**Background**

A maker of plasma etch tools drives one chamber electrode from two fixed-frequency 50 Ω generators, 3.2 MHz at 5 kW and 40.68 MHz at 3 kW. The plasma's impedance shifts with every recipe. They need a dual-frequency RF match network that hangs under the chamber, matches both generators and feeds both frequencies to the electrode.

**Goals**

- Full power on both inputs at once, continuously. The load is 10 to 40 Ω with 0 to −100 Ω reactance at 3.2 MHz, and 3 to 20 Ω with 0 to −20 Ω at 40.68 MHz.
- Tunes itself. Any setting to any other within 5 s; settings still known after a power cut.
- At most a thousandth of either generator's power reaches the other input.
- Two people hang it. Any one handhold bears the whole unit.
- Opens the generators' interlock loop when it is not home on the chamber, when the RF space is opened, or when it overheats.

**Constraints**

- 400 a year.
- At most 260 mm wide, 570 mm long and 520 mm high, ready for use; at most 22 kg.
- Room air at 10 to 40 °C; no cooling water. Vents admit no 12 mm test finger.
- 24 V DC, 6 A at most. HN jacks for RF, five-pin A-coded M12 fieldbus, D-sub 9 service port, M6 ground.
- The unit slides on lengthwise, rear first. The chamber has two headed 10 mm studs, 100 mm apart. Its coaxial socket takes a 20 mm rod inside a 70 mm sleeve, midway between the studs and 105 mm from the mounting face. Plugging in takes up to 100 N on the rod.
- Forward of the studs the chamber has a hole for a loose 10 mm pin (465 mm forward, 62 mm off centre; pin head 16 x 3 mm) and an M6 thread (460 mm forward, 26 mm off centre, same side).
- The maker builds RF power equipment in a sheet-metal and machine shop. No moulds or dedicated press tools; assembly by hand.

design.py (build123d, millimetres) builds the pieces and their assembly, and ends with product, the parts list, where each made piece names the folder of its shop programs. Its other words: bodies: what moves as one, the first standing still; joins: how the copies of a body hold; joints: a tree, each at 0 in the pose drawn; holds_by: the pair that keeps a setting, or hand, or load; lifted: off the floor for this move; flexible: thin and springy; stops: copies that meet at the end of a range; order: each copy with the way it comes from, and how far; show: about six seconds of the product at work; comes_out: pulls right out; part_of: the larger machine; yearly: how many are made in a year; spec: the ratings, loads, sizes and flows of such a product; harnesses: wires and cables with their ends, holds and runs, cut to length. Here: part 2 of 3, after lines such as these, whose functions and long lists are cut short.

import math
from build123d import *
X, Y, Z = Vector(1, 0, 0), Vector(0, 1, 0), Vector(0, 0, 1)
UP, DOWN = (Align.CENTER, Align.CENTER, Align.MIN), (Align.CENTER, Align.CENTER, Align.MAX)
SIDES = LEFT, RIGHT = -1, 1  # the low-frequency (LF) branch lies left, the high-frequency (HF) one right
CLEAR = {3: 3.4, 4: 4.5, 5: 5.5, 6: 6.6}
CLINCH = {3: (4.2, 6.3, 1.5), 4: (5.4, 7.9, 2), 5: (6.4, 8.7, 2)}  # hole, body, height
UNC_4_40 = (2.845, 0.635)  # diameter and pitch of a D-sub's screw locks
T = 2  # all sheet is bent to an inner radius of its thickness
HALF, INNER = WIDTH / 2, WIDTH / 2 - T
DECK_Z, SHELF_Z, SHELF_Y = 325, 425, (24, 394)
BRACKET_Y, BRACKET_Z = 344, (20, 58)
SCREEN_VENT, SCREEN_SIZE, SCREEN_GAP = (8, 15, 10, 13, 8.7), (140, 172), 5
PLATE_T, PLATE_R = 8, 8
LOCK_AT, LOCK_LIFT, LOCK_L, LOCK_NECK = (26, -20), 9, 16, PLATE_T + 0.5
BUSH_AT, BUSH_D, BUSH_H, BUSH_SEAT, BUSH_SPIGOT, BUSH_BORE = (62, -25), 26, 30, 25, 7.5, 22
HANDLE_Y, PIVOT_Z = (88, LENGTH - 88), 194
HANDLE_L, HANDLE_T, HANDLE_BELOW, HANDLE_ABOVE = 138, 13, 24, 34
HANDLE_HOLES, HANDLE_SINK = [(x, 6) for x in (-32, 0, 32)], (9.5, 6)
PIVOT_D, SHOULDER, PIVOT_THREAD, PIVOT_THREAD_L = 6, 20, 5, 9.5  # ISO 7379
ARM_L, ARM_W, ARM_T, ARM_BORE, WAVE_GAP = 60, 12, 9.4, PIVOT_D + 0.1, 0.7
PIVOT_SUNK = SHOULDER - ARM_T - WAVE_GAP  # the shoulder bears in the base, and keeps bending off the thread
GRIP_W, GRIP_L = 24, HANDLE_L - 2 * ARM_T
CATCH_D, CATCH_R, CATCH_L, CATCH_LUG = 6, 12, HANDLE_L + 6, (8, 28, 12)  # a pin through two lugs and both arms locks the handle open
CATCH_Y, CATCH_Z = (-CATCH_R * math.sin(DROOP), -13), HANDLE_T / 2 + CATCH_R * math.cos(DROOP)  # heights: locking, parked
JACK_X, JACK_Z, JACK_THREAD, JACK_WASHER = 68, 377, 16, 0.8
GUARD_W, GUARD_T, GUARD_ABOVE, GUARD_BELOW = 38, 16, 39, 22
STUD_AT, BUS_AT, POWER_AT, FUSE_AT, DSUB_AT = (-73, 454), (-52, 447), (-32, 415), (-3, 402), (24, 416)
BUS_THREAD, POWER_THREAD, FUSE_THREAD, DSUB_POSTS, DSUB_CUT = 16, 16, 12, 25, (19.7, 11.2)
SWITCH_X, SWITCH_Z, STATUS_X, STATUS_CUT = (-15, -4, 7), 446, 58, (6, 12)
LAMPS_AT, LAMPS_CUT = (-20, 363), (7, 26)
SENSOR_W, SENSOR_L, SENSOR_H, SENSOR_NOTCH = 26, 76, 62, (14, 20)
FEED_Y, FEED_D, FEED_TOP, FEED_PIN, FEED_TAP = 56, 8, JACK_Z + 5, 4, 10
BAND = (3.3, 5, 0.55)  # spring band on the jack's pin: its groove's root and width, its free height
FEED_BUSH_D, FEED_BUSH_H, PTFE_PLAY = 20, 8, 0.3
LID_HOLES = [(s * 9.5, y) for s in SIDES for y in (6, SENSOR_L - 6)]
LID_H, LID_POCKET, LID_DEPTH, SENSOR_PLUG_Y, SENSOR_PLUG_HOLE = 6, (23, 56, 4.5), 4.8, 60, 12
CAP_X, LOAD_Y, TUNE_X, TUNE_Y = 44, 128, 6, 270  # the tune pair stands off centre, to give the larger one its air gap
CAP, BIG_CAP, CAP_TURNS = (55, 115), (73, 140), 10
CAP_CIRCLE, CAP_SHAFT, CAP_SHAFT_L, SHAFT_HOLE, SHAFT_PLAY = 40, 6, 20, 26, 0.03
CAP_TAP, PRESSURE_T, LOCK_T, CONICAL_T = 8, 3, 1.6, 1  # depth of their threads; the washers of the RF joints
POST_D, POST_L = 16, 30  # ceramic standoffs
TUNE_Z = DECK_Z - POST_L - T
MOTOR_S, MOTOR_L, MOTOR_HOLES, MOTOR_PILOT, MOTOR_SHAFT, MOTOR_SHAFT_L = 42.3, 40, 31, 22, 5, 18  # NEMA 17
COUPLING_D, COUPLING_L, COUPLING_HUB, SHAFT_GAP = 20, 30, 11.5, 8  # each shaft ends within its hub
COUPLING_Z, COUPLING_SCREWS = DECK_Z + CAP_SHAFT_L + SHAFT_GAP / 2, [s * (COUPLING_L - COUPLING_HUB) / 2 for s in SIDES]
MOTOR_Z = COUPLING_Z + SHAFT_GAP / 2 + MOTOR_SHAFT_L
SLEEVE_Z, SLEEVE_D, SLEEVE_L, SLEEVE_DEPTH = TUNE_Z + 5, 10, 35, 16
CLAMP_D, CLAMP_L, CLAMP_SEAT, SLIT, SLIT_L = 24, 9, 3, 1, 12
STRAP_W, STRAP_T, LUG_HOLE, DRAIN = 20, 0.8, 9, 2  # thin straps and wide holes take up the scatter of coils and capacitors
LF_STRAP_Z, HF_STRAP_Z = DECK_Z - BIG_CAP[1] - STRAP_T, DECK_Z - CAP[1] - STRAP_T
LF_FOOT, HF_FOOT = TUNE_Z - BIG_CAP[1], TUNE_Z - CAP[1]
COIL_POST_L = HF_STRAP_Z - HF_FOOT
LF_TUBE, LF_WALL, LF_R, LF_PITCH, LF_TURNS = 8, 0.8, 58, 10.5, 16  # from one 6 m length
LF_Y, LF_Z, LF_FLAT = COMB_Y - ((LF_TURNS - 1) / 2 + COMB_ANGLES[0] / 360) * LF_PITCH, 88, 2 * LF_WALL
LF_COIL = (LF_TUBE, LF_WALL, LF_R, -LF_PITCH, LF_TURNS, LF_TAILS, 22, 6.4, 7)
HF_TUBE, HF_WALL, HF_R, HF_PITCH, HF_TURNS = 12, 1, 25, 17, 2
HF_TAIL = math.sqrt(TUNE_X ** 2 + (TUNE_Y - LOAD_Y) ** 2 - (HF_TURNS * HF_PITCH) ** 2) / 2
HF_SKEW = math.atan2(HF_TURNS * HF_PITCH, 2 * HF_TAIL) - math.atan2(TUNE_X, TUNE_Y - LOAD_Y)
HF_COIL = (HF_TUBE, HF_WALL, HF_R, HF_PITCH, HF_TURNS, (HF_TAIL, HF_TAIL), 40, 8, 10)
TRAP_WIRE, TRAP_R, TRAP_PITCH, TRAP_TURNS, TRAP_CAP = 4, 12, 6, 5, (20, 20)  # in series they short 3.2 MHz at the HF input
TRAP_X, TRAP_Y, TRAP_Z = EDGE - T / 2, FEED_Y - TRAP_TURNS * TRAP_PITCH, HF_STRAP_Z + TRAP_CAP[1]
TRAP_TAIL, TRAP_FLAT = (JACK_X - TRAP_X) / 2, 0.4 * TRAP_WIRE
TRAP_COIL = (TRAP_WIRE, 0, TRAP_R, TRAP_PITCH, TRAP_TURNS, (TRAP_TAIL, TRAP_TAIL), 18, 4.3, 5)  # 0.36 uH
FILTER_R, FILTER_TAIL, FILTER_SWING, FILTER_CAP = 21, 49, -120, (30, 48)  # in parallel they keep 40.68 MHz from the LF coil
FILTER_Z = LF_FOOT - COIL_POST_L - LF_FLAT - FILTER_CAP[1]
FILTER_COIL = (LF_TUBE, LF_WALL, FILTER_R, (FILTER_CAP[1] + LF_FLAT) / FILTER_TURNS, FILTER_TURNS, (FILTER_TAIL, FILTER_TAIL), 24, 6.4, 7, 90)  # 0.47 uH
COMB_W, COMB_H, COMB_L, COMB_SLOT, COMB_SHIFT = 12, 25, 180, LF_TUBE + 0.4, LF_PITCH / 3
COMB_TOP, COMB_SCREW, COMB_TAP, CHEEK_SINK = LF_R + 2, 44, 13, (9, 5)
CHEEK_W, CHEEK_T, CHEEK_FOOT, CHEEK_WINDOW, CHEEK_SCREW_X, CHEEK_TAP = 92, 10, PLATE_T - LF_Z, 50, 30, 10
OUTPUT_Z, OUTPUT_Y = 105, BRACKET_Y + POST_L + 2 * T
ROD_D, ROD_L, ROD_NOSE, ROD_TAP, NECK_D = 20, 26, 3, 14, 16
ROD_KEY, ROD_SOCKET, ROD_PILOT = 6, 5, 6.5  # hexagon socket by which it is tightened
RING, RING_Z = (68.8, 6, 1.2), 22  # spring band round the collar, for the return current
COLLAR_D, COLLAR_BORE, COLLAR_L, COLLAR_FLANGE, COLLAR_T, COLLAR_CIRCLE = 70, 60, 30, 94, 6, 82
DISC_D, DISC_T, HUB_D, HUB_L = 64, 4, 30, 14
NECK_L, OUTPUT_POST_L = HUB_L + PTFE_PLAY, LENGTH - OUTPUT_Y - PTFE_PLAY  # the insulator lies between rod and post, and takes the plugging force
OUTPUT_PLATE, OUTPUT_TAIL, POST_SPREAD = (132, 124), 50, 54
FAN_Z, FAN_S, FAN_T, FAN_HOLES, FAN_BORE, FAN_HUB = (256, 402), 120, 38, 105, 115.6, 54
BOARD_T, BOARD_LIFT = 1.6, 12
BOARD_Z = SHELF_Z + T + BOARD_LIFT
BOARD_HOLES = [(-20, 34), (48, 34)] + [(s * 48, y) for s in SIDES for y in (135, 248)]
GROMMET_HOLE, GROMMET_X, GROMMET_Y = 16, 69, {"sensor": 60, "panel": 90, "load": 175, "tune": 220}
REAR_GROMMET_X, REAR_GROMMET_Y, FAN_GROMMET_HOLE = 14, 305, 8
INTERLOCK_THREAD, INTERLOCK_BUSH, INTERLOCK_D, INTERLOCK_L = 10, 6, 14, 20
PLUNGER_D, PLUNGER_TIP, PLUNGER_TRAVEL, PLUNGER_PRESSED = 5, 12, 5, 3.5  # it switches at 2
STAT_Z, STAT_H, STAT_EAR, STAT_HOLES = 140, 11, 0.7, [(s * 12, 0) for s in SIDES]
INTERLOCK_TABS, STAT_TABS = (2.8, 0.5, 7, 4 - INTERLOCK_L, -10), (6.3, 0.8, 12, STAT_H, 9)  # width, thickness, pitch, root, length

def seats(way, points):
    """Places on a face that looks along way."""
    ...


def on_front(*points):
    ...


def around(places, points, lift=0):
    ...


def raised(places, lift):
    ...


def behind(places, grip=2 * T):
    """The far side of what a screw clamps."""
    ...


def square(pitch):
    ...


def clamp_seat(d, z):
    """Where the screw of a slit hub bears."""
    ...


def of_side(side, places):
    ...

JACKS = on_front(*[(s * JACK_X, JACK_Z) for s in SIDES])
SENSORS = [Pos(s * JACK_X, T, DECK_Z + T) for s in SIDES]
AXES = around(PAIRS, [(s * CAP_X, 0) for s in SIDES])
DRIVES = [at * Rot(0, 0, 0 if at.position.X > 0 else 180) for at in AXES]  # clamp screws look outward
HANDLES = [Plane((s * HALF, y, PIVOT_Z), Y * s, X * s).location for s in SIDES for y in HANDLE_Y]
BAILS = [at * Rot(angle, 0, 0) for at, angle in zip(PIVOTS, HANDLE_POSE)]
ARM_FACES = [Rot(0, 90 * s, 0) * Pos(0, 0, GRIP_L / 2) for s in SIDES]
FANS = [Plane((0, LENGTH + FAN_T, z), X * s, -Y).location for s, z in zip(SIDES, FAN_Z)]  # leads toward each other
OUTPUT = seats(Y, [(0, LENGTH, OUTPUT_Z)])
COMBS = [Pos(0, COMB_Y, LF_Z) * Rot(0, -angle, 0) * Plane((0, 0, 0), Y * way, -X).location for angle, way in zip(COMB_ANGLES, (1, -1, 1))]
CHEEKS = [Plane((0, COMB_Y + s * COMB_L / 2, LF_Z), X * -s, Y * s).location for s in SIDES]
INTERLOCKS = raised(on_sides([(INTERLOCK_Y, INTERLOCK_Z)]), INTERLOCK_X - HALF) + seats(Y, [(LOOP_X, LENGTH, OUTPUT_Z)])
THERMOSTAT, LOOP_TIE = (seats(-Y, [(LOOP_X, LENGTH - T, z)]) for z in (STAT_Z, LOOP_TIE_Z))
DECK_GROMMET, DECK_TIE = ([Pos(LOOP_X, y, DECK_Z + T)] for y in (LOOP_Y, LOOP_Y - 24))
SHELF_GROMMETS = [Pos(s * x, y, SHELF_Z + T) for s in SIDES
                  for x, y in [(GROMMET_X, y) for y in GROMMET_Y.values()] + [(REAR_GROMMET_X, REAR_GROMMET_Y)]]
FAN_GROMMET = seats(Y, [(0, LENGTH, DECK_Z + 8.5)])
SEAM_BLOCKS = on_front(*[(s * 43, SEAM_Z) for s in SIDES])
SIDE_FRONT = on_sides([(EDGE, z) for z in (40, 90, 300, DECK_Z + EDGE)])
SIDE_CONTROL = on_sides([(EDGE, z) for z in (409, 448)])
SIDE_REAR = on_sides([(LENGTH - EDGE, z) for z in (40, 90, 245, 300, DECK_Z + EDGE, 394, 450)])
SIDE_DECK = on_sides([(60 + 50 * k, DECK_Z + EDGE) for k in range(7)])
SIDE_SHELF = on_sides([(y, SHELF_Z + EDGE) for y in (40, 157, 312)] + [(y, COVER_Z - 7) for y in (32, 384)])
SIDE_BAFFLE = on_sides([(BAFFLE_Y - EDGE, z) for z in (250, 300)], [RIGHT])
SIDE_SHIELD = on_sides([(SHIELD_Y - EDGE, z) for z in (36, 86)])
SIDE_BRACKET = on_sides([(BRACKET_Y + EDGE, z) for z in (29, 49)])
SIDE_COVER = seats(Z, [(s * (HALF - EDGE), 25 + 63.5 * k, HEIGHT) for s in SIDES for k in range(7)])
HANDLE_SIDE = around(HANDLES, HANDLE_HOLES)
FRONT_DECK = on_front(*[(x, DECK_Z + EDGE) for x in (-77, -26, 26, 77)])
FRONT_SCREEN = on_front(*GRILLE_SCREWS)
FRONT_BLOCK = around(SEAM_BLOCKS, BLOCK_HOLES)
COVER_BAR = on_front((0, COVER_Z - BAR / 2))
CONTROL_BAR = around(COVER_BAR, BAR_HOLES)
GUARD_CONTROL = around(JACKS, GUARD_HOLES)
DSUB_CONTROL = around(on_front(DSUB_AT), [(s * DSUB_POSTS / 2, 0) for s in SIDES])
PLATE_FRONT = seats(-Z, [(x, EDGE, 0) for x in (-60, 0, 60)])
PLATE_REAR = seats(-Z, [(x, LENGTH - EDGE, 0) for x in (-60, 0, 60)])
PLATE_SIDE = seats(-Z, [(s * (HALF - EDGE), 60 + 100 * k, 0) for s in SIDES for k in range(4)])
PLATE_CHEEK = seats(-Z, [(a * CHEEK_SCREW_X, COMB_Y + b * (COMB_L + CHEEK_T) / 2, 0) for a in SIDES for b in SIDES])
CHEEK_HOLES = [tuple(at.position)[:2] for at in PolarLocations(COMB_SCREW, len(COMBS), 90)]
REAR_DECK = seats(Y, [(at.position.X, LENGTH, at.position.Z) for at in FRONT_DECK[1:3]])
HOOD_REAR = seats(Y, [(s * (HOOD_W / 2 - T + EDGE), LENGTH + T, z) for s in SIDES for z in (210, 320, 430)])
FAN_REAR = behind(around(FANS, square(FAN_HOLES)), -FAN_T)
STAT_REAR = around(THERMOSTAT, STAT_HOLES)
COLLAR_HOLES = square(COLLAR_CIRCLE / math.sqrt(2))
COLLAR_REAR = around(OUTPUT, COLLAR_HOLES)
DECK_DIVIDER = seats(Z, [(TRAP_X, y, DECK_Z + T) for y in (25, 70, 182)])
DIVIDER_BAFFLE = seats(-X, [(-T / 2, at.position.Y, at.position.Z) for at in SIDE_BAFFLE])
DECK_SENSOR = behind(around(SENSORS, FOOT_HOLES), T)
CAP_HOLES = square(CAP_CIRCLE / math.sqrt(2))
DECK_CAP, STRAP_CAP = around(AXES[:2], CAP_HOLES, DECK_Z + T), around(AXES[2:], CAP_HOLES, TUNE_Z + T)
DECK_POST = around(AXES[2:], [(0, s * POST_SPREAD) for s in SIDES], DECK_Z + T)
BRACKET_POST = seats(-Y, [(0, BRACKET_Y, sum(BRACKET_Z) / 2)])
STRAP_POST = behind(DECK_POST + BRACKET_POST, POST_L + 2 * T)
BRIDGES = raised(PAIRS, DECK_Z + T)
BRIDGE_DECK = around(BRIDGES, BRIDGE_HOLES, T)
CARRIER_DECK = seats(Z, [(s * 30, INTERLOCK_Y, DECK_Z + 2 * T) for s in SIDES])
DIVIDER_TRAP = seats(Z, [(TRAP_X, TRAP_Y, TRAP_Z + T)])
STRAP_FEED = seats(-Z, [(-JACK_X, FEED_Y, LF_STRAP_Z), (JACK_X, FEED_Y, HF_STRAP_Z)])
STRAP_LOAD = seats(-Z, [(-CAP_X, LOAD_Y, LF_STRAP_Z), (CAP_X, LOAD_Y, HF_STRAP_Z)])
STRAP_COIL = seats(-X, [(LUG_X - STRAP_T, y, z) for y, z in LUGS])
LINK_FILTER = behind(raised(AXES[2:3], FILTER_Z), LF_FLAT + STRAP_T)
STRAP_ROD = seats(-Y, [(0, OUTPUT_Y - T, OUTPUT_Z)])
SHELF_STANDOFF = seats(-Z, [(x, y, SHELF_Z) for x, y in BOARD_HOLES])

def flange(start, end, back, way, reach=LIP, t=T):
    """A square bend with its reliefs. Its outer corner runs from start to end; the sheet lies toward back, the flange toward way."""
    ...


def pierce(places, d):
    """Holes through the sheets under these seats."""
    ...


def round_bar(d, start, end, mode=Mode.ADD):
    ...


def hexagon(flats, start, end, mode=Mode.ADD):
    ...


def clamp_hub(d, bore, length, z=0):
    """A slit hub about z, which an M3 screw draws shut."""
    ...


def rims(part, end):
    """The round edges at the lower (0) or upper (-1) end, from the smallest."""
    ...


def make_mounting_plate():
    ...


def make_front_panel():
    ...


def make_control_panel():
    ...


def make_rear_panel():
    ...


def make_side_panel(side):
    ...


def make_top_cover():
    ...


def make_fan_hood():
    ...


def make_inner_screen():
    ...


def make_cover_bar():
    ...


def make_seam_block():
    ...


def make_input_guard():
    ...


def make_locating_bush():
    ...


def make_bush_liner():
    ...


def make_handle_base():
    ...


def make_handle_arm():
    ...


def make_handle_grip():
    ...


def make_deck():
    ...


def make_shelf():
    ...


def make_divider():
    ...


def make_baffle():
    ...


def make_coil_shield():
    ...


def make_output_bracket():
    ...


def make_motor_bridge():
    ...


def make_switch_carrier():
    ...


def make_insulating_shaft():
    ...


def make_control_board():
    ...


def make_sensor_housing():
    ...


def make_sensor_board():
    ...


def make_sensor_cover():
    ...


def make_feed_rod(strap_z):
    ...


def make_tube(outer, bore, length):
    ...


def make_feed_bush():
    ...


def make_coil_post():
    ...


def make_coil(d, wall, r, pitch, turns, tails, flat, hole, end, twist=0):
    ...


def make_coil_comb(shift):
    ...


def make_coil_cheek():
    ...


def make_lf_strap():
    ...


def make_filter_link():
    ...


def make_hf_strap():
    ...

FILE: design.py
def make_output_strap():
    x, z = OUTPUT_TAIL / 2, TUNE_Z + T
    with BuildPart() as strap:
        with BuildSketch(Plane.XY.offset(TUNE_Z)):
            with Locations((TUNE_X, TUNE_Y)):
                RectangleRounded(*OUTPUT_PLATE, 12)  # round against corona
            with Locations((0, TUNE_Y)):
                Rectangle(OUTPUT_TAIL, OUTPUT_Y - TUNE_Y, align=(Align.CENTER, Align.MIN))
        extrude(amount=T)
        flange((-x, OUTPUT_Y, z), (x, OUTPUT_Y, z), -Y, -Z, z - sum(BRACKET_Z) / 2 + 10)
        fillet(strap.edges().filter_by(Axis.Y).group_by(Axis.Z)[0], 12)
        pierce(STRAP_CAP + STRAP_POST, CLEAR[4])
        pierce(STRAP_ROD, CLEAR[6])
        pierce(raised(AXES[2:], z), SHAFT_HOLE)
    return strap.part


def make_output_post():
    return make_tube(ROD_D, CLEAR[6], OUTPUT_POST_L)


def make_output_rod():
    with BuildPart() as rod:
        round_bar(NECK_D, 0, NECK_L)
        round_bar(ROD_D, NECK_L, ROD_L)
        fillet(rims(rod, -1), ROD_NOSE)
        Hole(3, ROD_TAP)
        round_bar(ROD_KEY + 0.1, ROD_L - ROD_PILOT, ROD_L, Mode.SUBTRACT)
        hexagon(ROD_KEY, ROD_L - ROD_SOCKET, ROD_L, Mode.SUBTRACT)
    return rod.part


def make_output_insulator():
    with BuildPart() as insulator:
        round_bar(DISC_D - PTFE_PLAY, 0, DISC_T)
        round_bar(HUB_D, DISC_T, HUB_L)
        chamfer(rims(insulator, -1), 1)
        Hole((NECK_D + PTFE_PLAY) / 2)
    return insulator.part


def make_output_collar():
    root, groove, _ = RING
    with BuildPart() as collar:
        round_bar(COLLAR_FLANGE, 0, COLLAR_T)
        round_bar(COLLAR_D, COLLAR_T, COLLAR_L)
        chamfer(rims(collar, -1), 1)
        with Locations((0, 0, RING_Z)):
            Cylinder(COLLAR_D / 2, groove, mode=Mode.SUBTRACT)
            Cylinder(root / 2, groove)
        with Locations(Rot(180, 0, 0)):
            CounterBoreHole(COLLAR_BORE / 2, DISC_D / 2, DISC_T)
        with Locations(COLLAR_HOLES):
            Hole(CLEAR[4] / 2)
    return collar.part


# Bought units

def make_capacitor(d, length):
    """Variable vacuum capacitor: its drive flange on z = 0, its fixed end below."""
    with BuildPart() as body:
        round_bar(d, -0.4 * length, 0)
        round_bar(0.9 * d, -0.7 * length, -0.4 * length)  # the ceramic
        round_bar(d, -length, -0.7 * length)
        Hole(CAP_SHAFT / 2 + 0.05, 12)
        with Locations(CAP_HOLES):
            Hole(2, CAP_TAP)
        with Locations((0, 0, -length)):
            Hole(3, CAP_TAP)
    return body.part


def make_shaft(d, length):
    with BuildPart() as shaft:
        round_bar(d - SHAFT_PLAY, -11.8, length)
        chamfer(rims(shaft, -1), 0.3)
    return shaft.part


def make_motor():
    """Its flange on z = 0, its body and encoder above."""
    with BuildPart() as motor:
        Box(MOTOR_S, MOTOR_S, MOTOR_L, align=UP)
        chamfer(motor.edges().filter_by(Axis.Z), 4.5)
        round_bar(MOTOR_PILOT, -2, 0)
        round_bar(35, MOTOR_L, MOTOR_L + 10)
        Hole(MOTOR_SHAFT / 2 + 0.05, 12)
        with Locations(square(MOTOR_HOLES)):
            Hole(1.5, 4.5)
    return motor.part


def make_coupling():
    with BuildPart() as coupling:
        for bore, z in zip((CAP_SHAFT, MOTOR_SHAFT), COUPLING_SCREWS):
            clamp_hub(COUPLING_D, bore, COUPLING_HUB, z)
        Cylinder(COUPLING_D / 2 - 0.5, COUPLING_L - 2 * COUPLING_HUB)  # the sliding disc, drawn as one with the hubs
    return coupling.part


def make_shaft_clamp():
    with BuildPart() as clamp:
        clamp_hub(CLAMP_D, SLEEVE_D + SHAFT_PLAY, CLAMP_L)
    return clamp.part


def make_contact_band(root, width, height, strip=0.15):
    """A split ring of arched spring strip; its louvres are left out"""
    r, z = root / 2, width / 2 - 0.1
    with BuildPart() as band:
        with BuildSketch(Plane.XZ):
            Polygon((r, -z), (r + strip, -z), (r + height, 0), (r + strip, z), (r, z), (r + height - strip, 0), align=None)
        revolve(revolution_arc=350)
    return band.part


def make_standoff(length, thread, depth, d=0, flats=0):
    with BuildPart() as standoff:
        round_bar(d, 0, length) if d else hexagon(flats, 0, length)
        with Locations((0, 0, 0), (0, 0, length)):
            Hole(thread / 2, depth)
    return standoff.part


def make_fan_frame():
    with BuildPart() as frame:
        with BuildSketch(Plane.XY, Plane.XY.offset(FAN_T - 5)):
            RectangleRounded(FAN_S, FAN_S, 6)
        extrude(amount=5)
        round_bar(FAN_S - 0.4, 0, FAN_T)
        with Locations(square(FAN_HOLES)):
            round_bar(9, 0, FAN_T)
        Hole(FAN_BORE / 2)
        round_bar(FAN_HUB, 0, 4.5)
        with PolarLocations(0, 2, angular_range=180):
            Box(FAN_BORE + 1, 4.6, 4.5, align=UP)
        with Locations(square(FAN_HOLES)):
            Hole(2.15)
    return frame.part


def make_fan_rotor():
    with BuildPart() as rotor:
        with PolarLocations(40, 5), Locations(Location((0, 0, 21), (40, 0, 0))):
            Box(36, 36, 1.5)  # flat blades
        round_bar(FAN_BORE - 3, 0, FAN_T, Mode.INTERSECT)
        round_bar(FAN_HUB, 4.7, FAN_T - 1)
    return rotor.part


def make_jack_shell():
    """HN jack to MIL-STD-348, coupling thread 3/4-20 UNEF; z = 0 is the panel's face, as for all panel parts."""
    with BuildPart() as shell:
        for d, start, end in ((JACK_THREAD, -12, JACK_WASHER), (24, JACK_WASHER, 17), (21, 17, 23), (19.05, 23, 36)):
            round_bar(d, start, end)
        chamfer(rims(shell, -1), 0.6)
        with Locations([(s * 12, 0, 2) for s in SIDES]):
            Box(2, 24, 7, align=UP, mode=Mode.SUBTRACT)  # flats for a 22 mm spanner, under the guard
        with Locations((0, 0, 36)):
            CounterBoreHole(5.5, 7.75, 10)  # its mouth
    return shell.part


def make_jack_dielectric():
    with BuildPart() as dielectric:
        round_bar(11, -12, 26)
        with Locations((0, 0, 26)):
            Cone(5, 4.2, 9, align=UP)
        Hole(1.7)
    return dielectric.part


def make_jack_contact():
    """Its tail is a 4 mm plug, with a spring band in its waist."""
    waist, band, _ = BAND
    with BuildPart() as contact:
        with Locations((0, 0, -FEED_Y)):
            for d, start, end in ((FEED_PIN - 0.1, -6, -band / 2), (waist, -6, 6), (FEED_PIN - 0.1, band / 2, 6)):
                round_bar(d, start, end)
        chamfer(rims(contact, 0), 1.2)
        round_bar(7, 6 - FEED_Y, -14)
        round_bar(3.4, -14, 34)
        round_bar(1.7, 26, 34, Mode.SUBTRACT)
    return contact.part


def make_bus_shell():
    """M12 A-coded panel plug to IEC 61076-2-101."""
    with BuildPart() as shell:
        for d, start, end in ((19, -T - 3, -T), (BUS_THREAD, -10, 7), (12, 7, 17)):
            round_bar(d, start, end)
        Hole(5.25)
    return shell.part


def pin_well(d, floor, mouth):
    round_bar(d, floor, mouth, Mode.SUBTRACT)
    with Locations(square(d / 2.2) + [(0, 0)]):
        round_bar(1, floor, mouth - 2)


def make_bus_insert():
    with BuildPart() as insert:
        round_bar(10.5, -12, 18)
        pin_well(8.3, 9, 18)
    return insert.part


def make_power_socket():
    with BuildPart() as socket:
        for d, start, end in ((POWER_THREAD, -16, 0), (21, 0, 3), (18, 3, 11)):
            round_bar(d, start, end)
        pin_well(14, 2, 11)
    return socket.part


def make_fuse_holder():
    with BuildPart() as holder:
        round_bar(FUSE_THREAD, -32, 0)
        round_bar(16, 0, 4)
        chamfer(rims(holder, -1), 1)
        round_bar(9.5, -6, 4, Mode.SUBTRACT)
    return holder.part


def make_fuse_cap():
    with BuildPart() as cap:
        round_bar(9.5, -6, 4.5)
        with Locations((0, 0, 4.5)):
            Box(1.2, 7, 3, mode=Mode.SUBTRACT)
    return cap.part


def dsub_section(inset, start, end, mode=Mode.ADD):
    """The D of a 9-way socket to IEC 60807-3."""
    with BuildSketch(Plane.XY.offset(start)) as section:
        Trapezoid(17 - 2 * inset, 7.9 - 2 * inset, 80)
        fillet(section.vertices(), 2.4 - inset)
    extrude(section.sketch, end - start, mode=mode)


def make_dsub_shell():
    with BuildPart() as shell:
        with BuildSketch():
            RectangleRounded(30.8, 12.5, 1)
        extrude(amount=0.8)
        dsub_section(0, 0, 6.8)
        dsub_section(-1.4, -5, 0)
        dsub_section(0.5, -5, 6.8, Mode.SUBTRACT)
        with GridLocations(DSUB_POSTS, 0, 2, 1):
            Hole(1.55)
    return shell.part


def make_dsub_insert():
    with BuildPart() as insert:
        dsub_section(0.5, -8, 6.8)
        for count, y in ((5, -1.42), (4, 1.42)):
            with Locations((0, y, 6.8)), GridLocations(2.77, 0, count, 1):
                Hole(0.55, 5)
    return insert.part


def make_jack_post():
    with BuildPart() as post:
        hexagon(5.5, 0, 5)
        round_bar(3, -6, 0)
        round_bar(UNC_4_40[0], 1, 5, Mode.SUBTRACT)
    return post.part


def make_lamp_array():
    w, h = LAMPS_CUT
    with BuildPart() as lamps:
        Box(w, h, T, align=DOWN)
        with Locations((0, 0, -T)):
            Box(w + 3, h + 3, 8, align=DOWN)
        with GridLocations(0, 5, 1, 5):
            Box(5, 3, 0.8, align=UP)
        with BuildSketch(Plane.XZ) as barbs:
            Polygon((w / 2 - 0.8, 0), (w / 2 + 0.6, 0), (w / 2 - 0.2, 1.4), (w / 2 - 0.8, 1.4), align=None)
            mirror(about=Plane.YZ)
        extrude(barbs.sketch, 2, both=True)  # they catch on the panel's face
    return lamps.part


def make_address_switch():
    """Stands on z = 0 and looks toward -y."""
    with BuildPart() as switch:
        Box(10, 8, 10.5, align=(Align.CENTER, Align.MIN, Align.MIN))
        with Locations(on_front((0, SWITCH_Z - BOARD_Z - BOARD_T))):
            round_bar(4, 0, 2.5)
            with Locations((0, 0, 2.5)):
                Box(3, 0.7, 2, mode=Mode.SUBTRACT)
    return switch.part


def make_status_lamp():
    with BuildPart() as lamp:
        Box(5, 8, 10.8, align=(Align.CENTER, Align.MIN, Align.MIN))
        with Locations(on_front(*[(0, SWITCH_Z - BOARD_Z - BOARD_T + s * 2.54) for s in SIDES])):
            round_bar(3, 0, 3.5)
        fillet(lamp.edges().group_by(Axis.Y)[0], 1.2)
    return lamp.part


def make_interlock_switch():
    tabs = make_tabs(*INTERLOCK_TABS)
    with BuildPart() as switch:
        round_bar(INTERLOCK_THREAD, -T, INTERLOCK_BUSH)
        round_bar(INTERLOCK_D, -INTERLOCK_L, -T)
        round_bar(PLUNGER_D + 0.1, -4, INTERLOCK_BUSH, Mode.SUBTRACT)
        round_bar(PLUNGER_D + 3.2, -6 - PLUNGER_TRAVEL, -4, Mode.SUBTRACT)
        add(tabs, mode=Mode.SUBTRACT)
    return switch.part


def make_interlock_plunger():
    with BuildPart() as plunger:
        round_bar(PLUNGER_D + 3, -6, -4)
        round_bar(PLUNGER_D, -4, PLUNGER_TIP)
        fillet(rims(plunger, -1), 1)
    return plunger.part


def make_tabs(width, thickness, pitch, root, length):
    with BuildPart() as tabs:
        with BuildSketch(Plane.XY.offset(root)), GridLocations(pitch, 0, 2, 1):
            Rectangle(thickness, width)
        extrude(amount=length)
    return tabs.part


def make_thermostat():
    with BuildPart() as body:
        round_bar(15, 1.5, STAT_H)
    return body.part


def make_thermostat_cap():
    with BuildPart() as cap:
        with BuildSketch():
            SlotCenterPoint((0, 0), STAT_HOLES[1], 8)
        extrude(amount=STAT_EAR)
        round_bar(17, 0, 1.5)
        with Locations(STAT_HOLES):
            Hole(CLEAR[3] / 2)
    return cap.part


def make_grommet(hole):
    """Nylon snap bushing; its four fingers catch behind the sheet."""
    with BuildPart() as bushing:
        round_bar(hole + 2.5, 0, 1.2)
        round_bar(hole - 0.1, -T - 0.1, 0)
        with Locations((0, 0, -T - 0.1)):
            Cone(hole / 2 - 0.5, hole / 2 + 0.4, 3, align=DOWN)
        with PolarLocations(0, 2, angular_range=180):
            Box(hole + 2, 1, 3 * T, align=DOWN, mode=Mode.SUBTRACT)
        Hole(hole / 2 - 1.2)
    return bushing.part


# Standard fasteners

def make_button_screw(d, length):
    with BuildPart() as screw:
        with BuildSketch(Plane.XZ):
            with BuildLine():
                Polyline((0.39 * d, 0.55 * d), (0, 0.55 * d), (0, -length), (d / 2, -length), (d / 2, 0), (0.95 * d, 0), (0.95 * d, 0.08 * d))
                RadiusArc((0.95 * d, 0.08 * d), (0.39 * d, 0.55 * d), -d)
            make_face()
        revolve()
        hexagon(0.625 * d, 0.2 * d, d, Mode.SUBTRACT)
    return screw.part


def make_cap_screw(d, length):
    head, key = {3: (5.5, 2.5), 4: (7, 3), 5: (8.5, 4), 6: (10, 5)}[d]
    with BuildPart() as screw:
        round_bar(d, -length, 0)
        round_bar(head, 0, d)
        hexagon(key, 0.45 * d, d, Mode.SUBTRACT)
    return screw.part


def make_sunk_screw(d, length):
    with BuildPart() as screw:
        round_bar(d, -length, 0)
        Cone(d / 2, 1.12 * d, 0.62 * d, align=DOWN)
        hexagon(0.625 * d, -0.44 * d, 0, Mode.SUBTRACT)
    return screw.part


def make_lock_screw():
    """Its thread runs out through the plate's, and then turns free."""
    with BuildPart() as screw:
        for d, start, end in ((6, -LOCK_L, -LOCK_NECK), (4.6, -LOCK_NECK, 0), (10, 0, 6)):
            round_bar(d, start, end)
        hexagon(5, 2.7, 6, Mode.SUBTRACT)
    return screw.part


def make_pivot_screw():
    with BuildPart() as screw:
        for d, start, end in ((PIVOT_THREAD, -PIVOT_THREAD_L, -2.4), (3.86, -2.4, 0), (PIVOT_D - SHAFT_PLAY, 0, SHOULDER), (10, SHOULDER, SHOULDER + 4.5)):
            round_bar(d, start, end)
        hexagon(3, SHOULDER + 2.1, SHOULDER + 4.5, Mode.SUBTRACT)
    return screw.part


def make_handle_pin():
    """Ball detent pin, drawn without its ball and pull ring."""
    with BuildPart() as pin:
        round_bar(CATCH_D, -CATCH_L, 0)
        chamfer(rims(pin, 0), 1)
        round_bar(10, 0, 8)
    return pin.part


def make_stud(start, end):
    with BuildPart() as stud:
        round_bar(6, start, end)
    return stud.part


def make_nut(d, flats, height):
    with BuildPart() as nut:
        hexagon(flats, 0, height)
        Hole(d / 2)
    return nut.part


def make_clinch_nut(d):
    hole, body, height = CLINCH[d]
    with BuildPart() as nut:
        round_bar(hole, -0.9, 0)
        round_bar(body, 0, height)
        Hole(d / 2)
    return nut.part


# Where every copy sits

CLINCHED = {  # sheet: the nuts pressed into it
    "Front panel": {4: behind(SIDE_FRONT) + behind(PLATE_FRONT, PLATE_T + T)},
    "Control panel": {4: behind(SIDE_CONTROL) + behind(GUARD_CONTROL, T)},
    "Rear panel": {4: behind(SIDE_REAR + HOOD_REAR) + behind(COLLAR_REAR + FAN_REAR, T) + behind(PLATE_REAR, PLATE_T + T), 3: behind(STAT_REAR, T)},
    **{name: {4: of_side(s, behind(PLATE_SIDE, PLATE_T + T)), 5: of_side(s, behind(HANDLE_SIDE, T))}
       for s, name in zip(SIDES, ("Left panel", "Right panel"))},
    "Top cover": {3: behind(SIDE_COVER)},
    "Inner screen": {4: behind(FRONT_SCREEN, 2 * T + SCREEN_GAP)},
    "Deck": {4: behind(SIDE_DECK + FRONT_DECK + REAR_DECK + BRIDGE_DECK + CARRIER_DECK)},
    "Shelf": {4: behind(SIDE_SHELF)},
    "Divider": {4: behind(DECK_DIVIDER)},
    "Baffle": {4: behind(SIDE_BAFFLE + DIVIDER_BAFFLE)},
    "Coil shield": {4: behind(SIDE_SHIELD)},
    "Output bracket": {4: behind(SIDE_BRACKET)},
}
SIDE_SCREWS = SIDE_FRONT + SIDE_CONTROL + SIDE_REAR + SIDE_DECK + SIDE_SHELF + SIDE_BAFFLE + SIDE_SHIELD + SIDE_BRACKET
HF_LUGS = behind(raised(AXES[1::2], HF_FOOT), 2 * HF_WALL)
BOLTED = {"LF load bolt": STRAP_LOAD[:1], "HF post bolt": HF_LUGS[:1], "Terminal bolt": HF_LUGS[1:] + LINK_FILTER,  # the M6 joints of the RF path
          "Lug bolt": STRAP_COIL, "Output bolt": STRAP_ROD}
TERMINALS, LUG_BACKS = sum(BOLTED.values(), []), behind(STRAP_COIL, STRAP_T + LF_FLAT)
FEED_ENDS, TRAP_END = STRAP_FEED[:1] + raised(STRAP_FEED[1:], TRAP_FLAT), behind(DIVIDER_TRAP, T + TRAP_CAP[1] + TRAP_FLAT)
SPRUNG = DECK_CAP + STRAP_CAP + STRAP_POST + FEED_ENDS + TRAP_END + DIVIDER_TRAP  # its M4 joints
ARMS = [at * face for at in BAILS for face in ARM_FACES]
COUPLINGS, SHAFT_CLAMPS = raised(DRIVES, COUPLING_Z), raised(DRIVES[2:], SLEEVE_Z + CLAMP_L / 2 + 0.5)

PLACES = {
    "Locating bush": [Pos(*BUSH_AT, PLATE_T)],
    "Lock screw": [Pos(*LOCK_AT, PLATE_T + LOCK_LIFT)],
    "Cover bar": raised(COVER_BAR, -T),
    "Seam block": raised(SEAM_BLOCKS, -T),
    "Screen spacer": behind(FRONT_SCREEN, T),
    "Input guard": JACKS,
    "Handle base": HANDLES,
    "Handle arm": ARMS,
    "Handle grip": around(BAILS, [(0, ARM_L)]),
    "Pivot screw": raised(ARMS, -PIVOT_SUNK),
    "Wave washer": raised(ARMS, ARM_T + 0.1),
    "Handle pin": [at for s in SIDES for way, y in zip(SIDES, HANDLE_Y)  # parked; drawn out toward the nearer end of the unit
                   for at in seats(Y * way, [(s * (HALF + CATCH_Z), y + way * GRIP_L / 2, PIVOT_Z + CATCH_Y[1])])],
    "Grip screw": around(ARMS, [(0, ARM_L)], ARM_T),
    "Handle screw": raised(HANDLE_SIDE, HANDLE_T - HANDLE_SINK[1]),
    "Sensor housing": SENSORS,
    "LF sensor board": raised(SENSORS[:1], SENSOR_H),
    "HF sensor board": raised(SENSORS[1:], SENSOR_H),
    "Sensor cover": raised(SENSORS, SENSOR_H + BOARD_T),
    "RF jack band": raised(JACKS, -FEED_Y),
    "Feed bush": around(SENSORS, [(0, FEED_Y - T)]),
    "LF feed rod": [Pos(-JACK_X, FEED_Y, LF_STRAP_Z + STRAP_T)],
    "HF feed rod": [Pos(JACK_X, FEED_Y, HF_STRAP_Z + STRAP_T)],
    "LF coil": [Plane((0, LF_Y, LF_Z), -X, -Y).location],
    "HF coil": [Location((CAP_X, LOAD_Y, HF_FOOT - HF_WALL + HF_R), math.degrees(HF_SKEW)) * Plane((0, HF_TAIL, 0), -Z, X).location],
    "Trap coil": [Plane((TRAP_X + TRAP_TAIL, TRAP_Y, HF_STRAP_Z - TRAP_FLAT / 2 - TRAP_R), Z, Y).location],
    "Trap capacitor": behind(DIVIDER_TRAP, T),
    "Filter coil": [AXES[2] * Rot(0, 0, FILTER_SWING) * Pos(-FILTER_R, FILTER_TAIL, FILTER_Z - LF_WALL)],
    "Filter capacitor": raised(AXES[2:3], FILTER_Z),
    "Filter stud": raised(AXES[2:3], LF_FOOT + 6),
    "Coil post": STRAP_LOAD[1:] + raised(AXES[2:3], LF_FOOT - COIL_POST_L),
    "Centred comb": COMBS[:1],
    "Offset comb": COMBS[1:],
    "Coil cheek": CHEEKS,
    "Comb screw": around(CHEEKS, CHEEK_HOLES, CHEEK_T - CHEEK_SINK[1]),
    "Ceramic standoff": behind(DECK_POST + BRACKET_POST, T),
    "Output post": behind(STRAP_ROD, T),
    "Output rod": behind(STRAP_ROD, T + OUTPUT_POST_L),
    "Output collar": OUTPUT,
    "Contact ring": raised(OUTPUT, RING_Z),
    "LF load capacitor": raised(DRIVES[:1], DECK_Z),
    "HF load capacitor": raised(DRIVES[1:2], DECK_Z),
    "LF tune capacitor": raised(DRIVES[2:3], TUNE_Z),
    "HF tune capacitor": raised(DRIVES[3:], TUNE_Z),
    "Insulating shaft": raised(DRIVES[2:], SLEEVE_Z),
    "Shaft clamp": SHAFT_CLAMPS,
    "Clamp screw": [at * clamp_seat(CLAMP_D, 0) for at in SHAFT_CLAMPS],
    "Coupling": COUPLINGS,
    "Coupling screw": [at * clamp_seat(COUPLING_D, z) for z in COUPLING_SCREWS for at in COUPLINGS],
    "Motor bridge": BRIDGES,
    "Motor": raised(DRIVES, MOTOR_Z),
    "Motor shaft": behind(raised(DRIVES, MOTOR_Z), 0),
    "Fan frame": FANS,
    "Fan screw": raised(FAN_REAR, FAN_T),
    "Control board": [Pos(0, 0, BOARD_Z)],
    "Board standoff": behind(SHELF_STANDOFF, T),
    "Address switch": [Pos(x, T + 1, BOARD_Z + BOARD_T) for x in SWITCH_X],
    "Status lamp": [Pos(STATUS_X, T + 1, BOARD_Z + BOARD_T)],
    "Lamp array": on_front(LAMPS_AT),
    "Bus plug shell": on_front(BUS_AT),
    "Bus plug nut": raised(on_front(BUS_AT), 1),
    "Power socket": on_front(POWER_AT),
    "Power socket nut": behind(on_front(POWER_AT), T),
    "Fuse holder": on_front(FUSE_AT),
    "Fuse holder nut": behind(on_front(FUSE_AT), T),
    "Serial socket shell": on_front(DSUB_AT),
    "Jack post": raised(DSUB_CONTROL, 0.8),
    "Jack post nut": behind(DSUB_CONTROL, T),
    "Ground stud": raised(on_front(STUD_AT), -T),
    "Ground washer": on_front(STUD_AT) + raised(on_front(STUD_AT), 6.8),
    "Ground nut": raised(on_front(STUD_AT), 1.6) + raised(on_front(STUD_AT), 8.4),
    "Interlock switch": INTERLOCKS,
    "Interlock plunger": raised(INTERLOCKS[:2], -PLUNGER_PRESSED) + INTERLOCKS[2:],
    "Switch nut": INTERLOCKS,
    "Thermostat": THERMOSTAT,
    "Thermostat screw": raised(STAT_REAR, STAT_EAR),
    "Grommet": SHELF_GROMMETS + DECK_GROMMET,
    "Fan grommet": FAN_GROMMET,
    "Case screw": SIDE_SCREWS + FRONT_DECK + FRONT_BLOCK + CONTROL_BAR + REAR_DECK + HOOD_REAR + DECK_DIVIDER + DIVIDER_BAFFLE
    + DECK_SENSOR + DECK_POST + BRACKET_POST + BRIDGE_DECK + CARRIER_DECK,
    "Conical washer": SPRUNG,
    "Strap screw": raised(SPRUNG, CONICAL_T),
    "Long case screw": FRONT_SCREEN + raised(COLLAR_REAR, COLLAR_T),
    "Guard screw": raised(GUARD_CONTROL, GUARD_T),
    "Cover screw": SIDE_COVER,
    "Plate screw": PLATE_FRONT + PLATE_REAR + PLATE_SIDE + PLATE_CHEEK,
    "Motor screw": behind(around(AXES, square(MOTOR_HOLES), MOTOR_Z), T),
    "Lid screw": around(SENSORS, LID_HOLES, SENSOR_H + BOARD_T + LID_H),
    "Board screw": SHELF_STANDOFF + around([Pos()], BOARD_HOLES, BOARD_Z + BOARD_T),
    **{name: raised(places, PRESSURE_T + LOCK_T) for name, places in BOLTED.items()},
    "Pressure washer": TERMINALS + LUG_BACKS,
    "Lock washer": raised(TERMINALS, PRESSURE_T),
    "Terminal nut": raised(LUG_BACKS, PRESSURE_T),
    **{f"Clinch nut M{d}": [at for nuts in CLINCHED.values() for at in nuts.get(d, [])] for d in CLINCH},
}


def placed(name, piece):
    return [at * piece for at in PLACES[name]]


if __name__ == "__main__":
    capacitor_shaft = make_shaft(CAP_SHAFT, CAP_SHAFT_L)
    assembly = Compound(children=[
        Location() * make_mounting_plate(),  # Mounting plate-1
        Location() * make_front_panel(),  # Front panel-1
        Location() * make_control_panel(),  # Control panel-1
        Location() * make_rear_panel(),  # Rear panel-1
        Location() * make_side_panel(LEFT),  # Left panel-1
        Location() * make_side_panel(RIGHT),  # Right panel-1
        Location() * make_top_cover(),  # Top cover-1
        Location() * make_fan_hood(),  # Fan hood-1
        Location() * make_inner_screen(),  # Inner screen-1
        Location() * make_deck(),  # Deck-1
        Location() * make_shelf(),  # Shelf-1
        Location() * make_divider(),  # Divider-1
        Location() * make_baffle(),  # Baffle-1
        Location() * make_coil_shield(),  # Coil shield-1
        Location() * make_output_bracket(),  # Output bracket-1
        Location() * make_switch_carrier(),  # Switch carrier-1
        Location() * make_filter_link(),  # Filter link-1
        Location() * make_lf_strap(),  # LF strap-1
        Location() * make_hf_strap(),  # HF strap-1
        Location() * make_output_strap(),  # Output strap-1
        *placed("Locating bush", make_locating_bush()),  # Locating bush
        *placed("Locating bush", make_bush_liner()),  # Bush liner
        *placed("Cover bar", make_cover_bar()),  # Cover bar
        *placed("Seam block", make_seam_block()),  # Seam block
        *placed("Input guard", make_input_guard()),  # Input guard
        *placed("Handle base", make_handle_base()),  # Handle base
        *placed("Handle arm", make_handle_arm()),  # Handle arm
        *placed("Handle grip", make_handle_grip()),  # Handle grip
        *placed("Sensor housing", make_sensor_housing()),  # Sensor housing
        *placed("LF sensor board", make_sensor_board()),  # LF sensor board
        *placed("HF sensor board", make_sensor_board()),  # HF sensor board
        *placed("Sensor cover", make_sensor_cover()),  # Sensor cover
        *placed("Feed bush", make_feed_bush()),  # Feed bush
        *placed("LF feed rod", make_feed_rod(LF_STRAP_Z)),  # LF feed rod
        *placed("HF feed rod", make_feed_rod(HF_STRAP_Z)),  # HF feed rod
        *placed("LF coil", make_coil(*LF_COIL)),  # LF coil
        *placed("HF coil", make_coil(*HF_COIL)),  # HF coil
        *placed("Trap coil", make_coil(*TRAP_COIL)),  # Trap coil
        *placed("Filter coil", make_coil(*FILTER_COIL)),  # Filter coil
        *placed("Coil post", make_coil_post()),  # Coil post
        *placed("Centred comb", make_coil_comb(0)),  # Centred comb

        *placed("Offset comb", make_coil_comb(COMB_SHIFT)),  # Offset comb
        *placed("Coil cheek", make_coil_cheek()),  # Coil cheek
        *placed("Output post", make_output_post()),  # Output post
        *placed("Output rod", make_output_rod()),  # Output rod
        *placed("Output collar", make_output_insulator()),  # Output insulator
        *placed("Output collar", make_output_collar()),  # Output collar
        *placed("Insulating shaft", make_insulating_shaft()),  # Insulating shaft
        *placed("Motor bridge", make_motor_bridge()),  # Motor bridge
        *placed("Control board", make_control_board()),  # Control board
        *placed("LF load capacitor", make_capacitor(*BIG_CAP)),  # LF load capacitor
        *placed("LF load capacitor", capacitor_shaft),  # LF load shaft
        *placed("HF load capacitor", make_capacitor(*CAP)),  # HF load capacitor
        *placed("HF load capacitor", capacitor_shaft),  # HF load shaft
        *placed("LF tune capacitor", make_capacitor(*BIG_CAP)),  # LF tune capacitor
        *placed("LF tune capacitor", capacitor_shaft),  # LF tune shaft
        *placed("HF tune capacitor", make_capacitor(*CAP)),  # HF tune capacitor
        *placed("HF tune capacitor", capacitor_shaft),  # HF tune shaft
        *placed("Trap capacitor", make_standoff(TRAP_CAP[1], 4, CAP_TAP, d=TRAP_CAP[0])),  # Trap capacitor
        *placed("Filter capacitor", make_standoff(FILTER_CAP[1], 6, CAP_TAP, d=FILTER_CAP[0])),  # Filter capacitor
        *placed("Ceramic standoff", make_standoff(POST_L, 4, 8, d=POST_D)),  # Ceramic standoff
        *placed("Contact ring", make_contact_band(*RING)),  # Contact ring
        *placed("Coupling", make_coupling()),  # Coupling
        *placed("Shaft clamp", make_shaft_clamp()),  # Shaft clamp
        *placed("Motor", make_motor()),  # Motor
        *placed("Motor shaft", make_shaft(MOTOR_SHAFT, MOTOR_SHAFT_L)),  # Motor shaft
        *placed("Fan frame", make_fan_frame()),  # Fan frame
        *placed("Fan frame", make_fan_rotor()),  # Fan rotor
        *placed("Input guard", make_jack_shell()),  # RF jack shell
        *placed("Input guard", make_jack_dielectric()),  # RF jack dielectric
        *placed("Input guard", make_jack_contact()),  # RF jack contact
        *placed("RF jack band", make_contact_band(*BAND)),  # RF jack band
        *placed("Input guard", make_tube(24, JACK_THREAD + 0.3, JACK_WASHER)),  # RF jack washer
        *placed("Bus plug shell", make_bus_shell()),  # Bus plug shell
        *placed("Bus plug shell", make_bus_insert()),  # Bus plug insert
        *placed("Bus plug shell", make_tube(25, BUS_THREAD + 0.2, 1)),  # Bus plug washer
        *placed("Bus plug nut", make_nut(BUS_THREAD, 19, 3)),  # Bus plug nut
        *placed("Power socket", make_power_socket()),  # Power socket
        *placed("Power socket nut", make_nut(POWER_THREAD, 19, 3)),  # Power socket nut
        *placed("Fuse holder", make_fuse_holder()),  # Fuse holder
        *placed("Fuse holder", make_fuse_cap()),  # Fuse cap
        *placed("Fuse holder nut", make_nut(FUSE_THREAD, 15, 3)),  # Fuse holder nut
        *placed("Serial socket shell", make_dsub_shell()),  # Serial socket shell
        *placed("Serial socket shell", make_dsub_insert()),  # Serial socket insert
        *placed("Jack post", make_jack_post()),  # Jack post
        *placed("Jack post nut", make_nut(3, 5.5, 2.4)),  # Jack post nut
        *placed("Lamp array", make_lamp_array()),  # Lamp array
        *placed("Address switch", make_address_switch()),  # Address switch
        *placed("Status lamp", make_status_lamp()),  # Status lamp
        *placed("Interlock switch", make_interlock_switch()),  # Interlock switch
        *placed("Interlock switch", make_tabs(*INTERLOCK_TABS)),  # Interlock terminals
        *placed("Interlock plunger", make_interlock_plunger()),  # Interlock plunger
        *placed("Switch nut", make_nut(INTERLOCK_THREAD, 13, 2.5)),  # Switch nut
        *placed("Thermostat", make_thermostat()),  # Thermostat
        *placed("Thermostat", make_thermostat_cap()),  # Thermostat cap
        *placed("Thermostat", make_tabs(*STAT_TABS)),  # Thermostat terminals
        *placed("Grommet", make_grommet(GROMMET_HOLE)),  # Grommet
        *placed("Fan grommet", make_grommet(FAN_GROMMET_HOLE)),  # Fan grommet
        *placed("Board standoff", make_standoff(BOARD_LIFT, 3, 6, flats=5.5)),  # Board standoff
        *placed("Screen spacer", make_tube(8, 4.3, SCREEN_GAP)),  # Screen spacer
        *placed("Filter stud", make_stud(-45, 0)),  # Filter stud
        *placed("Ground stud", make_stud(0, 18)),  # Ground stud
        *placed("Ground washer", make_tube(12, 6.4, 1.6)),  # Ground washer
        *placed("Ground nut", make_nut(6, 10, 5.2)),  # Ground nut
        *placed("Lock screw", make_lock_screw()),  # Lock screw
        *placed("Pivot screw", make_pivot_screw()),  # Pivot screw
        *placed("Wave washer", make_tube(12, 6.4, 0.5)),  # Wave washer
        *placed("Handle pin", make_handle_pin()),  # Handle pin
        *placed("Grip screw", make_button_screw(4, 16)),  # Grip screw
        *placed("Handle screw", make_cap_screw(5, 12)),  # Handle screw
        *placed("Comb screw", make_cap_screw(5, 16)),  # Comb screw
        *placed("Clamp screw", make_cap_screw(3, 10)),  # Clamp screw
        *placed("Coupling screw", make_cap_screw(3, 10)),  # Coupling screw
        *placed("Fan screw", make_cap_screw(4, 45)),  # Fan screw
        *placed("Thermostat screw", make_button_screw(3, 6)),  # Thermostat screw
        *placed("Case screw", make_button_screw(4, 8)),  # Case screw
        *placed("Strap screw", make_button_screw(4, 10)),  # Strap screw
        *placed("Long case screw", make_button_screw(4, 12)),  # Long case screw
        *placed("Guard screw", make_button_screw(4, 22)),  # Guard screw
        *placed("Cover screw", make_sunk_screw(3, 8)),  # Cover screw
        *placed("Plate screw", make_sunk_screw(4, 16)),  # Plate screw
        *placed("Motor screw", make_button_screw(3, 6)),  # Motor screw
        *placed("Lid screw", make_button_screw(3, 12)),  # Lid screw
        *placed("Board screw", make_button_screw(3, 6)),  # Board screw
        *placed("LF load bolt", make_cap_screw(6, 12)),  # LF load bolt
        *placed("Terminal bolt", make_cap_screw(6, 14)),  # Terminal bolt
        *placed("Lug bolt", make_cap_screw(6, 20)),  # Lug bolt
        *placed("HF post bolt", make_cap_screw(6, 45)),  # HF post bolt
        *placed("Output bolt", make_cap_screw(6, 60)),  # Output bolt
        *placed("Conical washer", make_tube(9, 4.3, CONICAL_T)),  # Conical washer
        *placed("Pressure washer", make_tube(17, 6.4, PRESSURE_T)),  # Pressure washer
        *placed("Lock washer", make_tube(9.9, 6.1, LOCK_T)),  # Lock washer
        *placed("Terminal nut", make_nut(6, 10, 5.2)),  # Terminal nut
        *placed("Clinch nut M3", make_clinch_nut(3)),  # Clinch nut M3
        *placed("Clinch nut M4", make_clinch_nut(4)),  # Clinch nut M4
        *placed("Clinch nut M5", make_clinch_nut(5)),  # Clinch nut M5
    ])


# The product

def copies(name, places=None):
    return [f"{name}-{PLACES[name].index(at) + 1}" for at in places or PLACES[name]]


def put(names, way, travel):
    return {"put": names.split(", ") if isinstance(names, str) else names, "from": [round(v, 4) for v in way], "travel": travel}


def fit(name, places=None, travel=20):
    """Steps that bring these copies in along their own axes."""
    ways = {}
    for at in places or PLACES[name]:
        ways.setdefault(tuple(round(v, 4) for v in Plane(at).z_dir), []).append(at)
    return [put(copies(name, some), way, travel) for way, some in ways.items()]


def bolted(name, travel, places=None):
    places = places or BOLTED[name]
    return fit("Pressure washer", places, 3) + fit("Lock washer", raised(places, PRESSURE_T), 3) + fit(name, raised(places, PRESSURE_T + LOCK_T), travel)


def sprung(places):
    return fit("Conical washer", places, 3) + fit("Strap screw", raised(places, CONICAL_T), 12)


def interlock(n):
    at = INTERLOCKS[n - 1]
    return [put(f"Interlock switch-{n}, Interlock terminals-{n}, Interlock plunger-{n}", -Plane(at).z_dir, 20), *fit("Switch nut", [at])]


def with_nuts(name, *steps):
    """A sheet gets its nuts, and what it carries, on the bench."""
    nuts = [step for d, places in CLINCHED[name].items() for step in fit(f"Clinch nut M{d}", places, 2)]
    return {"group": name, "steps": [{"put": [f"{name}-1"]}, *nuts, *steps]}


def panel(name, way, travel, *steps):
    return [with_nuts(name, *steps), put(f"@{name}", way, travel)]


def handle(k):
    pair = slice(2 * k, 2 * k + 2)
    steps = [{"put": [f"Handle base-{k + 1}"]}] + [step for name in ("Handle arm", "Wave washer", "Pivot screw") for step in fit(name, PLACES[name][pair])]
    steps += [put(f"Handle grip-{k + 1}", Z, 30), *fit("Grip screw", PLACES["Grip screw"][pair])]
    steps += fit("Handle pin", PLACES["Handle pin"][k:k + 1], 160)
    return [{"group": f"handle {k + 1}", "steps": steps}, put(f"@handle {k + 1}", Plane(HANDLES[k]).z_dir, 30)]


def motors(k):
    steps = [{"put": [f"Motor bridge-{k + 1}"]}]
    steps += [put(f"Motor-{n}, Motor shaft-{n}", Z, 30) for n in (2 * k + 1, 2 * k + 2)]
    return [{"group": f"motors {k + 1}", "steps": steps + fit("Motor screw", PLACES["Motor screw"][8 * k:8 * k + 8])}, put(f"@motors {k + 1}", Z, 70)]


def made(material, finish, *names):
    return {name: {"folder": name.lower().replace(" ", "_"), "material": material, "finish": finish} for name in names}


def unit(name, material, finish, grams, *threads):
    return {"bought": name, "material": material, "finish": finish, "grams": grams, **({"threads": list(threads)} if threads else {})}


def thread(male, d, pitch, start, end, at=(0, 0)):
    return {"male": male, "d": d, "pitch": pitch, "from": [*at, start], "to": [*at, end]}


def tapped_ends(d, pitch, length):
    return thread(False, d, pitch, 0, CAP_TAP), thread(False, d, pitch, length, length - CAP_TAP)


def clamp_thread(d, z):
    y = clamp_seat(d, z).position.Y
    return {"male": False, "d": 3, "pitch": 0.5, "from": [-SLIT / 2, y, z], "to": [-math.sqrt((d / 2) ** 2 - y ** 2), y, z]}


CAPACITORS = {  # range and test voltage (they work at 0.6 of it), size, grams
    "LF load": ("150 to 4000 pF 3 kV", BIG_CAP, 1650),  # matches 3 to 49 ohms, at 0.7 kV peak
    "HF load": ("25 to 500 pF 8 kV", CAP, 770),
    "LF tune": ("50 to 500 pF 15 kV", BIG_CAP, 1300),  # 7.8 kV peak with 5 kW into 9 ohms
    "HF tune": ("10 to 100 pF 15 kV", CAP, 750),
}
HANDLE_NAMES = ["left front handle", "left rear handle", "right front handle", "right rear handle"]
MOTOR = "stepper motor with multi-turn absolute encoder (SSI), NEMA 17, 42 x 50, shaft 5, 0.42 N m, 1.2 A"
FAN = "axial fan 120 x 120 x 38, 24 V 19 W, 310 m3/h, 235 Pa, with tacho lead"
JACK = "HN bulkhead jack 50 ohm, extended centre contact with 4 mm spring plug, M16x1 mount"
BUS = "M12 A-coded panel plug, 5 pins, rear mount, with leads"
POWER = "circular panel receptacle, 5 pins, 7 A, M16x1 mount"
FUSE = "panel fuse holder with 5 x 20 fuse, 6 A"
DSUB = "D-sub 9 panel socket, solder cups"
INTERLOCK = "panel plunger switch, momentary, normally open, M10x1 mount, 5 mm travel, 3 A"
STAT = "disc thermostat with fixed flange, opens at 70 C, 10 A"
BLACK_SCREWS = {"Case screw": "ISO7380 M4x8", "Long case screw": "ISO7380 M4x12", "Grip screw": "ISO7380 M4x16", "Guard screw": "ISO7380 M4x22"}
BRIGHT_PARTS = {
    "Strap screw": "ISO7380 M4x10", "Cover screw": "ISO10642 M3x8", "Plate screw": "ISO10642 M4x16", "Motor screw": "ISO7380 M3x6",
    "Lid screw": "ISO7380 M3x12", "Board screw": "ISO7380 M3x6", "Thermostat screw": "ISO7380 M3x6", "Handle screw": "ISO4762 M5x12",
    "LF load bolt": "ISO4762 M6x12", "Terminal bolt": "ISO4762 M6x14", "Lug bolt": "ISO4762 M6x20", "HF post bolt": "ISO4762 M6x45",
    "Output bolt": "ISO4762 M6x60", "Filter stud": "ROD M6x45", "Clamp screw": "ISO4762 M3x10", "Coupling screw": "ISO4762 M3x10",
    "Fan screw": "ISO4762 M4x45", "Ground stud": "STUD M6x18", "Ground washer": "ISO7089 M6", "Ground nut": "ISO4032 M6",
    "Terminal nut": "ISO4032 M6", "Jack post nut": "ISO4032 M3", "Wave washer": "DIN137 M6", **{f"Clinch nut M{d}": f"CLINCH M{d}" for d in CLINCH},
}

# Wiring
MOTOR_LEADS = {"A1": "black", "A2": "green", "B1": "red", "B2": "blue", "+3V3": "orange", "GND": "brown", "CLOCK": "yellow", "DATA": "white"}
LAMP_LEADS = {"LAMP_DC": "green", "LAMP_LF": "yellow", "LAMP_HF": "orange", "LAMP_FAULT": "red", "LAMP_READY": "blue", "GND": "black"}
SENSOR_LEADS = {"+3V3": "red", "GND": "black", "MAG": "yellow", "PHASE": "white", "LEVEL": "blue"}
FAN_NAMES, FAN_LEADS = ("lower fan", "upper fan"), {"24V": "red", "GND": "black", "TACHO": "yellow"}


def own(name, *nets):
    """One unit's own nets; the supply and the encoders' clock are shared."""
    return [net if net in ("+3V3", "GND", "CLOCK") else f"{name.upper().replace(' ', '_')}_{net}" for net in nets]


SOCKETS = {name: (f"J{n}", nets) for n, (name, nets) in enumerate({  # of the control board, with their nets from pin 1
    "power": ["+24V", "GND", "LOOP_IN", "LOOP_OUT"],
    "bus": ["SHIELD", "BUS_POWER", "BUS_GND", "CAN_H", "CAN_L"],
    "serial": ["TXD", "RXD", "GND"],
    "lamps": list(LAMP_LEADS),
    "fans": [net for name in FAN_NAMES for net in own(name, *FAN_LEADS)],
    "interlock": ["LOOP_IN", "LOOP_BACK"],
    **{name: own(name, *SENSOR_LEADS) for name in ("LF sensor", "HF sensor")},
    **{name: own(name, *MOTOR_LEADS) for name in CAPACITORS},
}.items(), 1)}
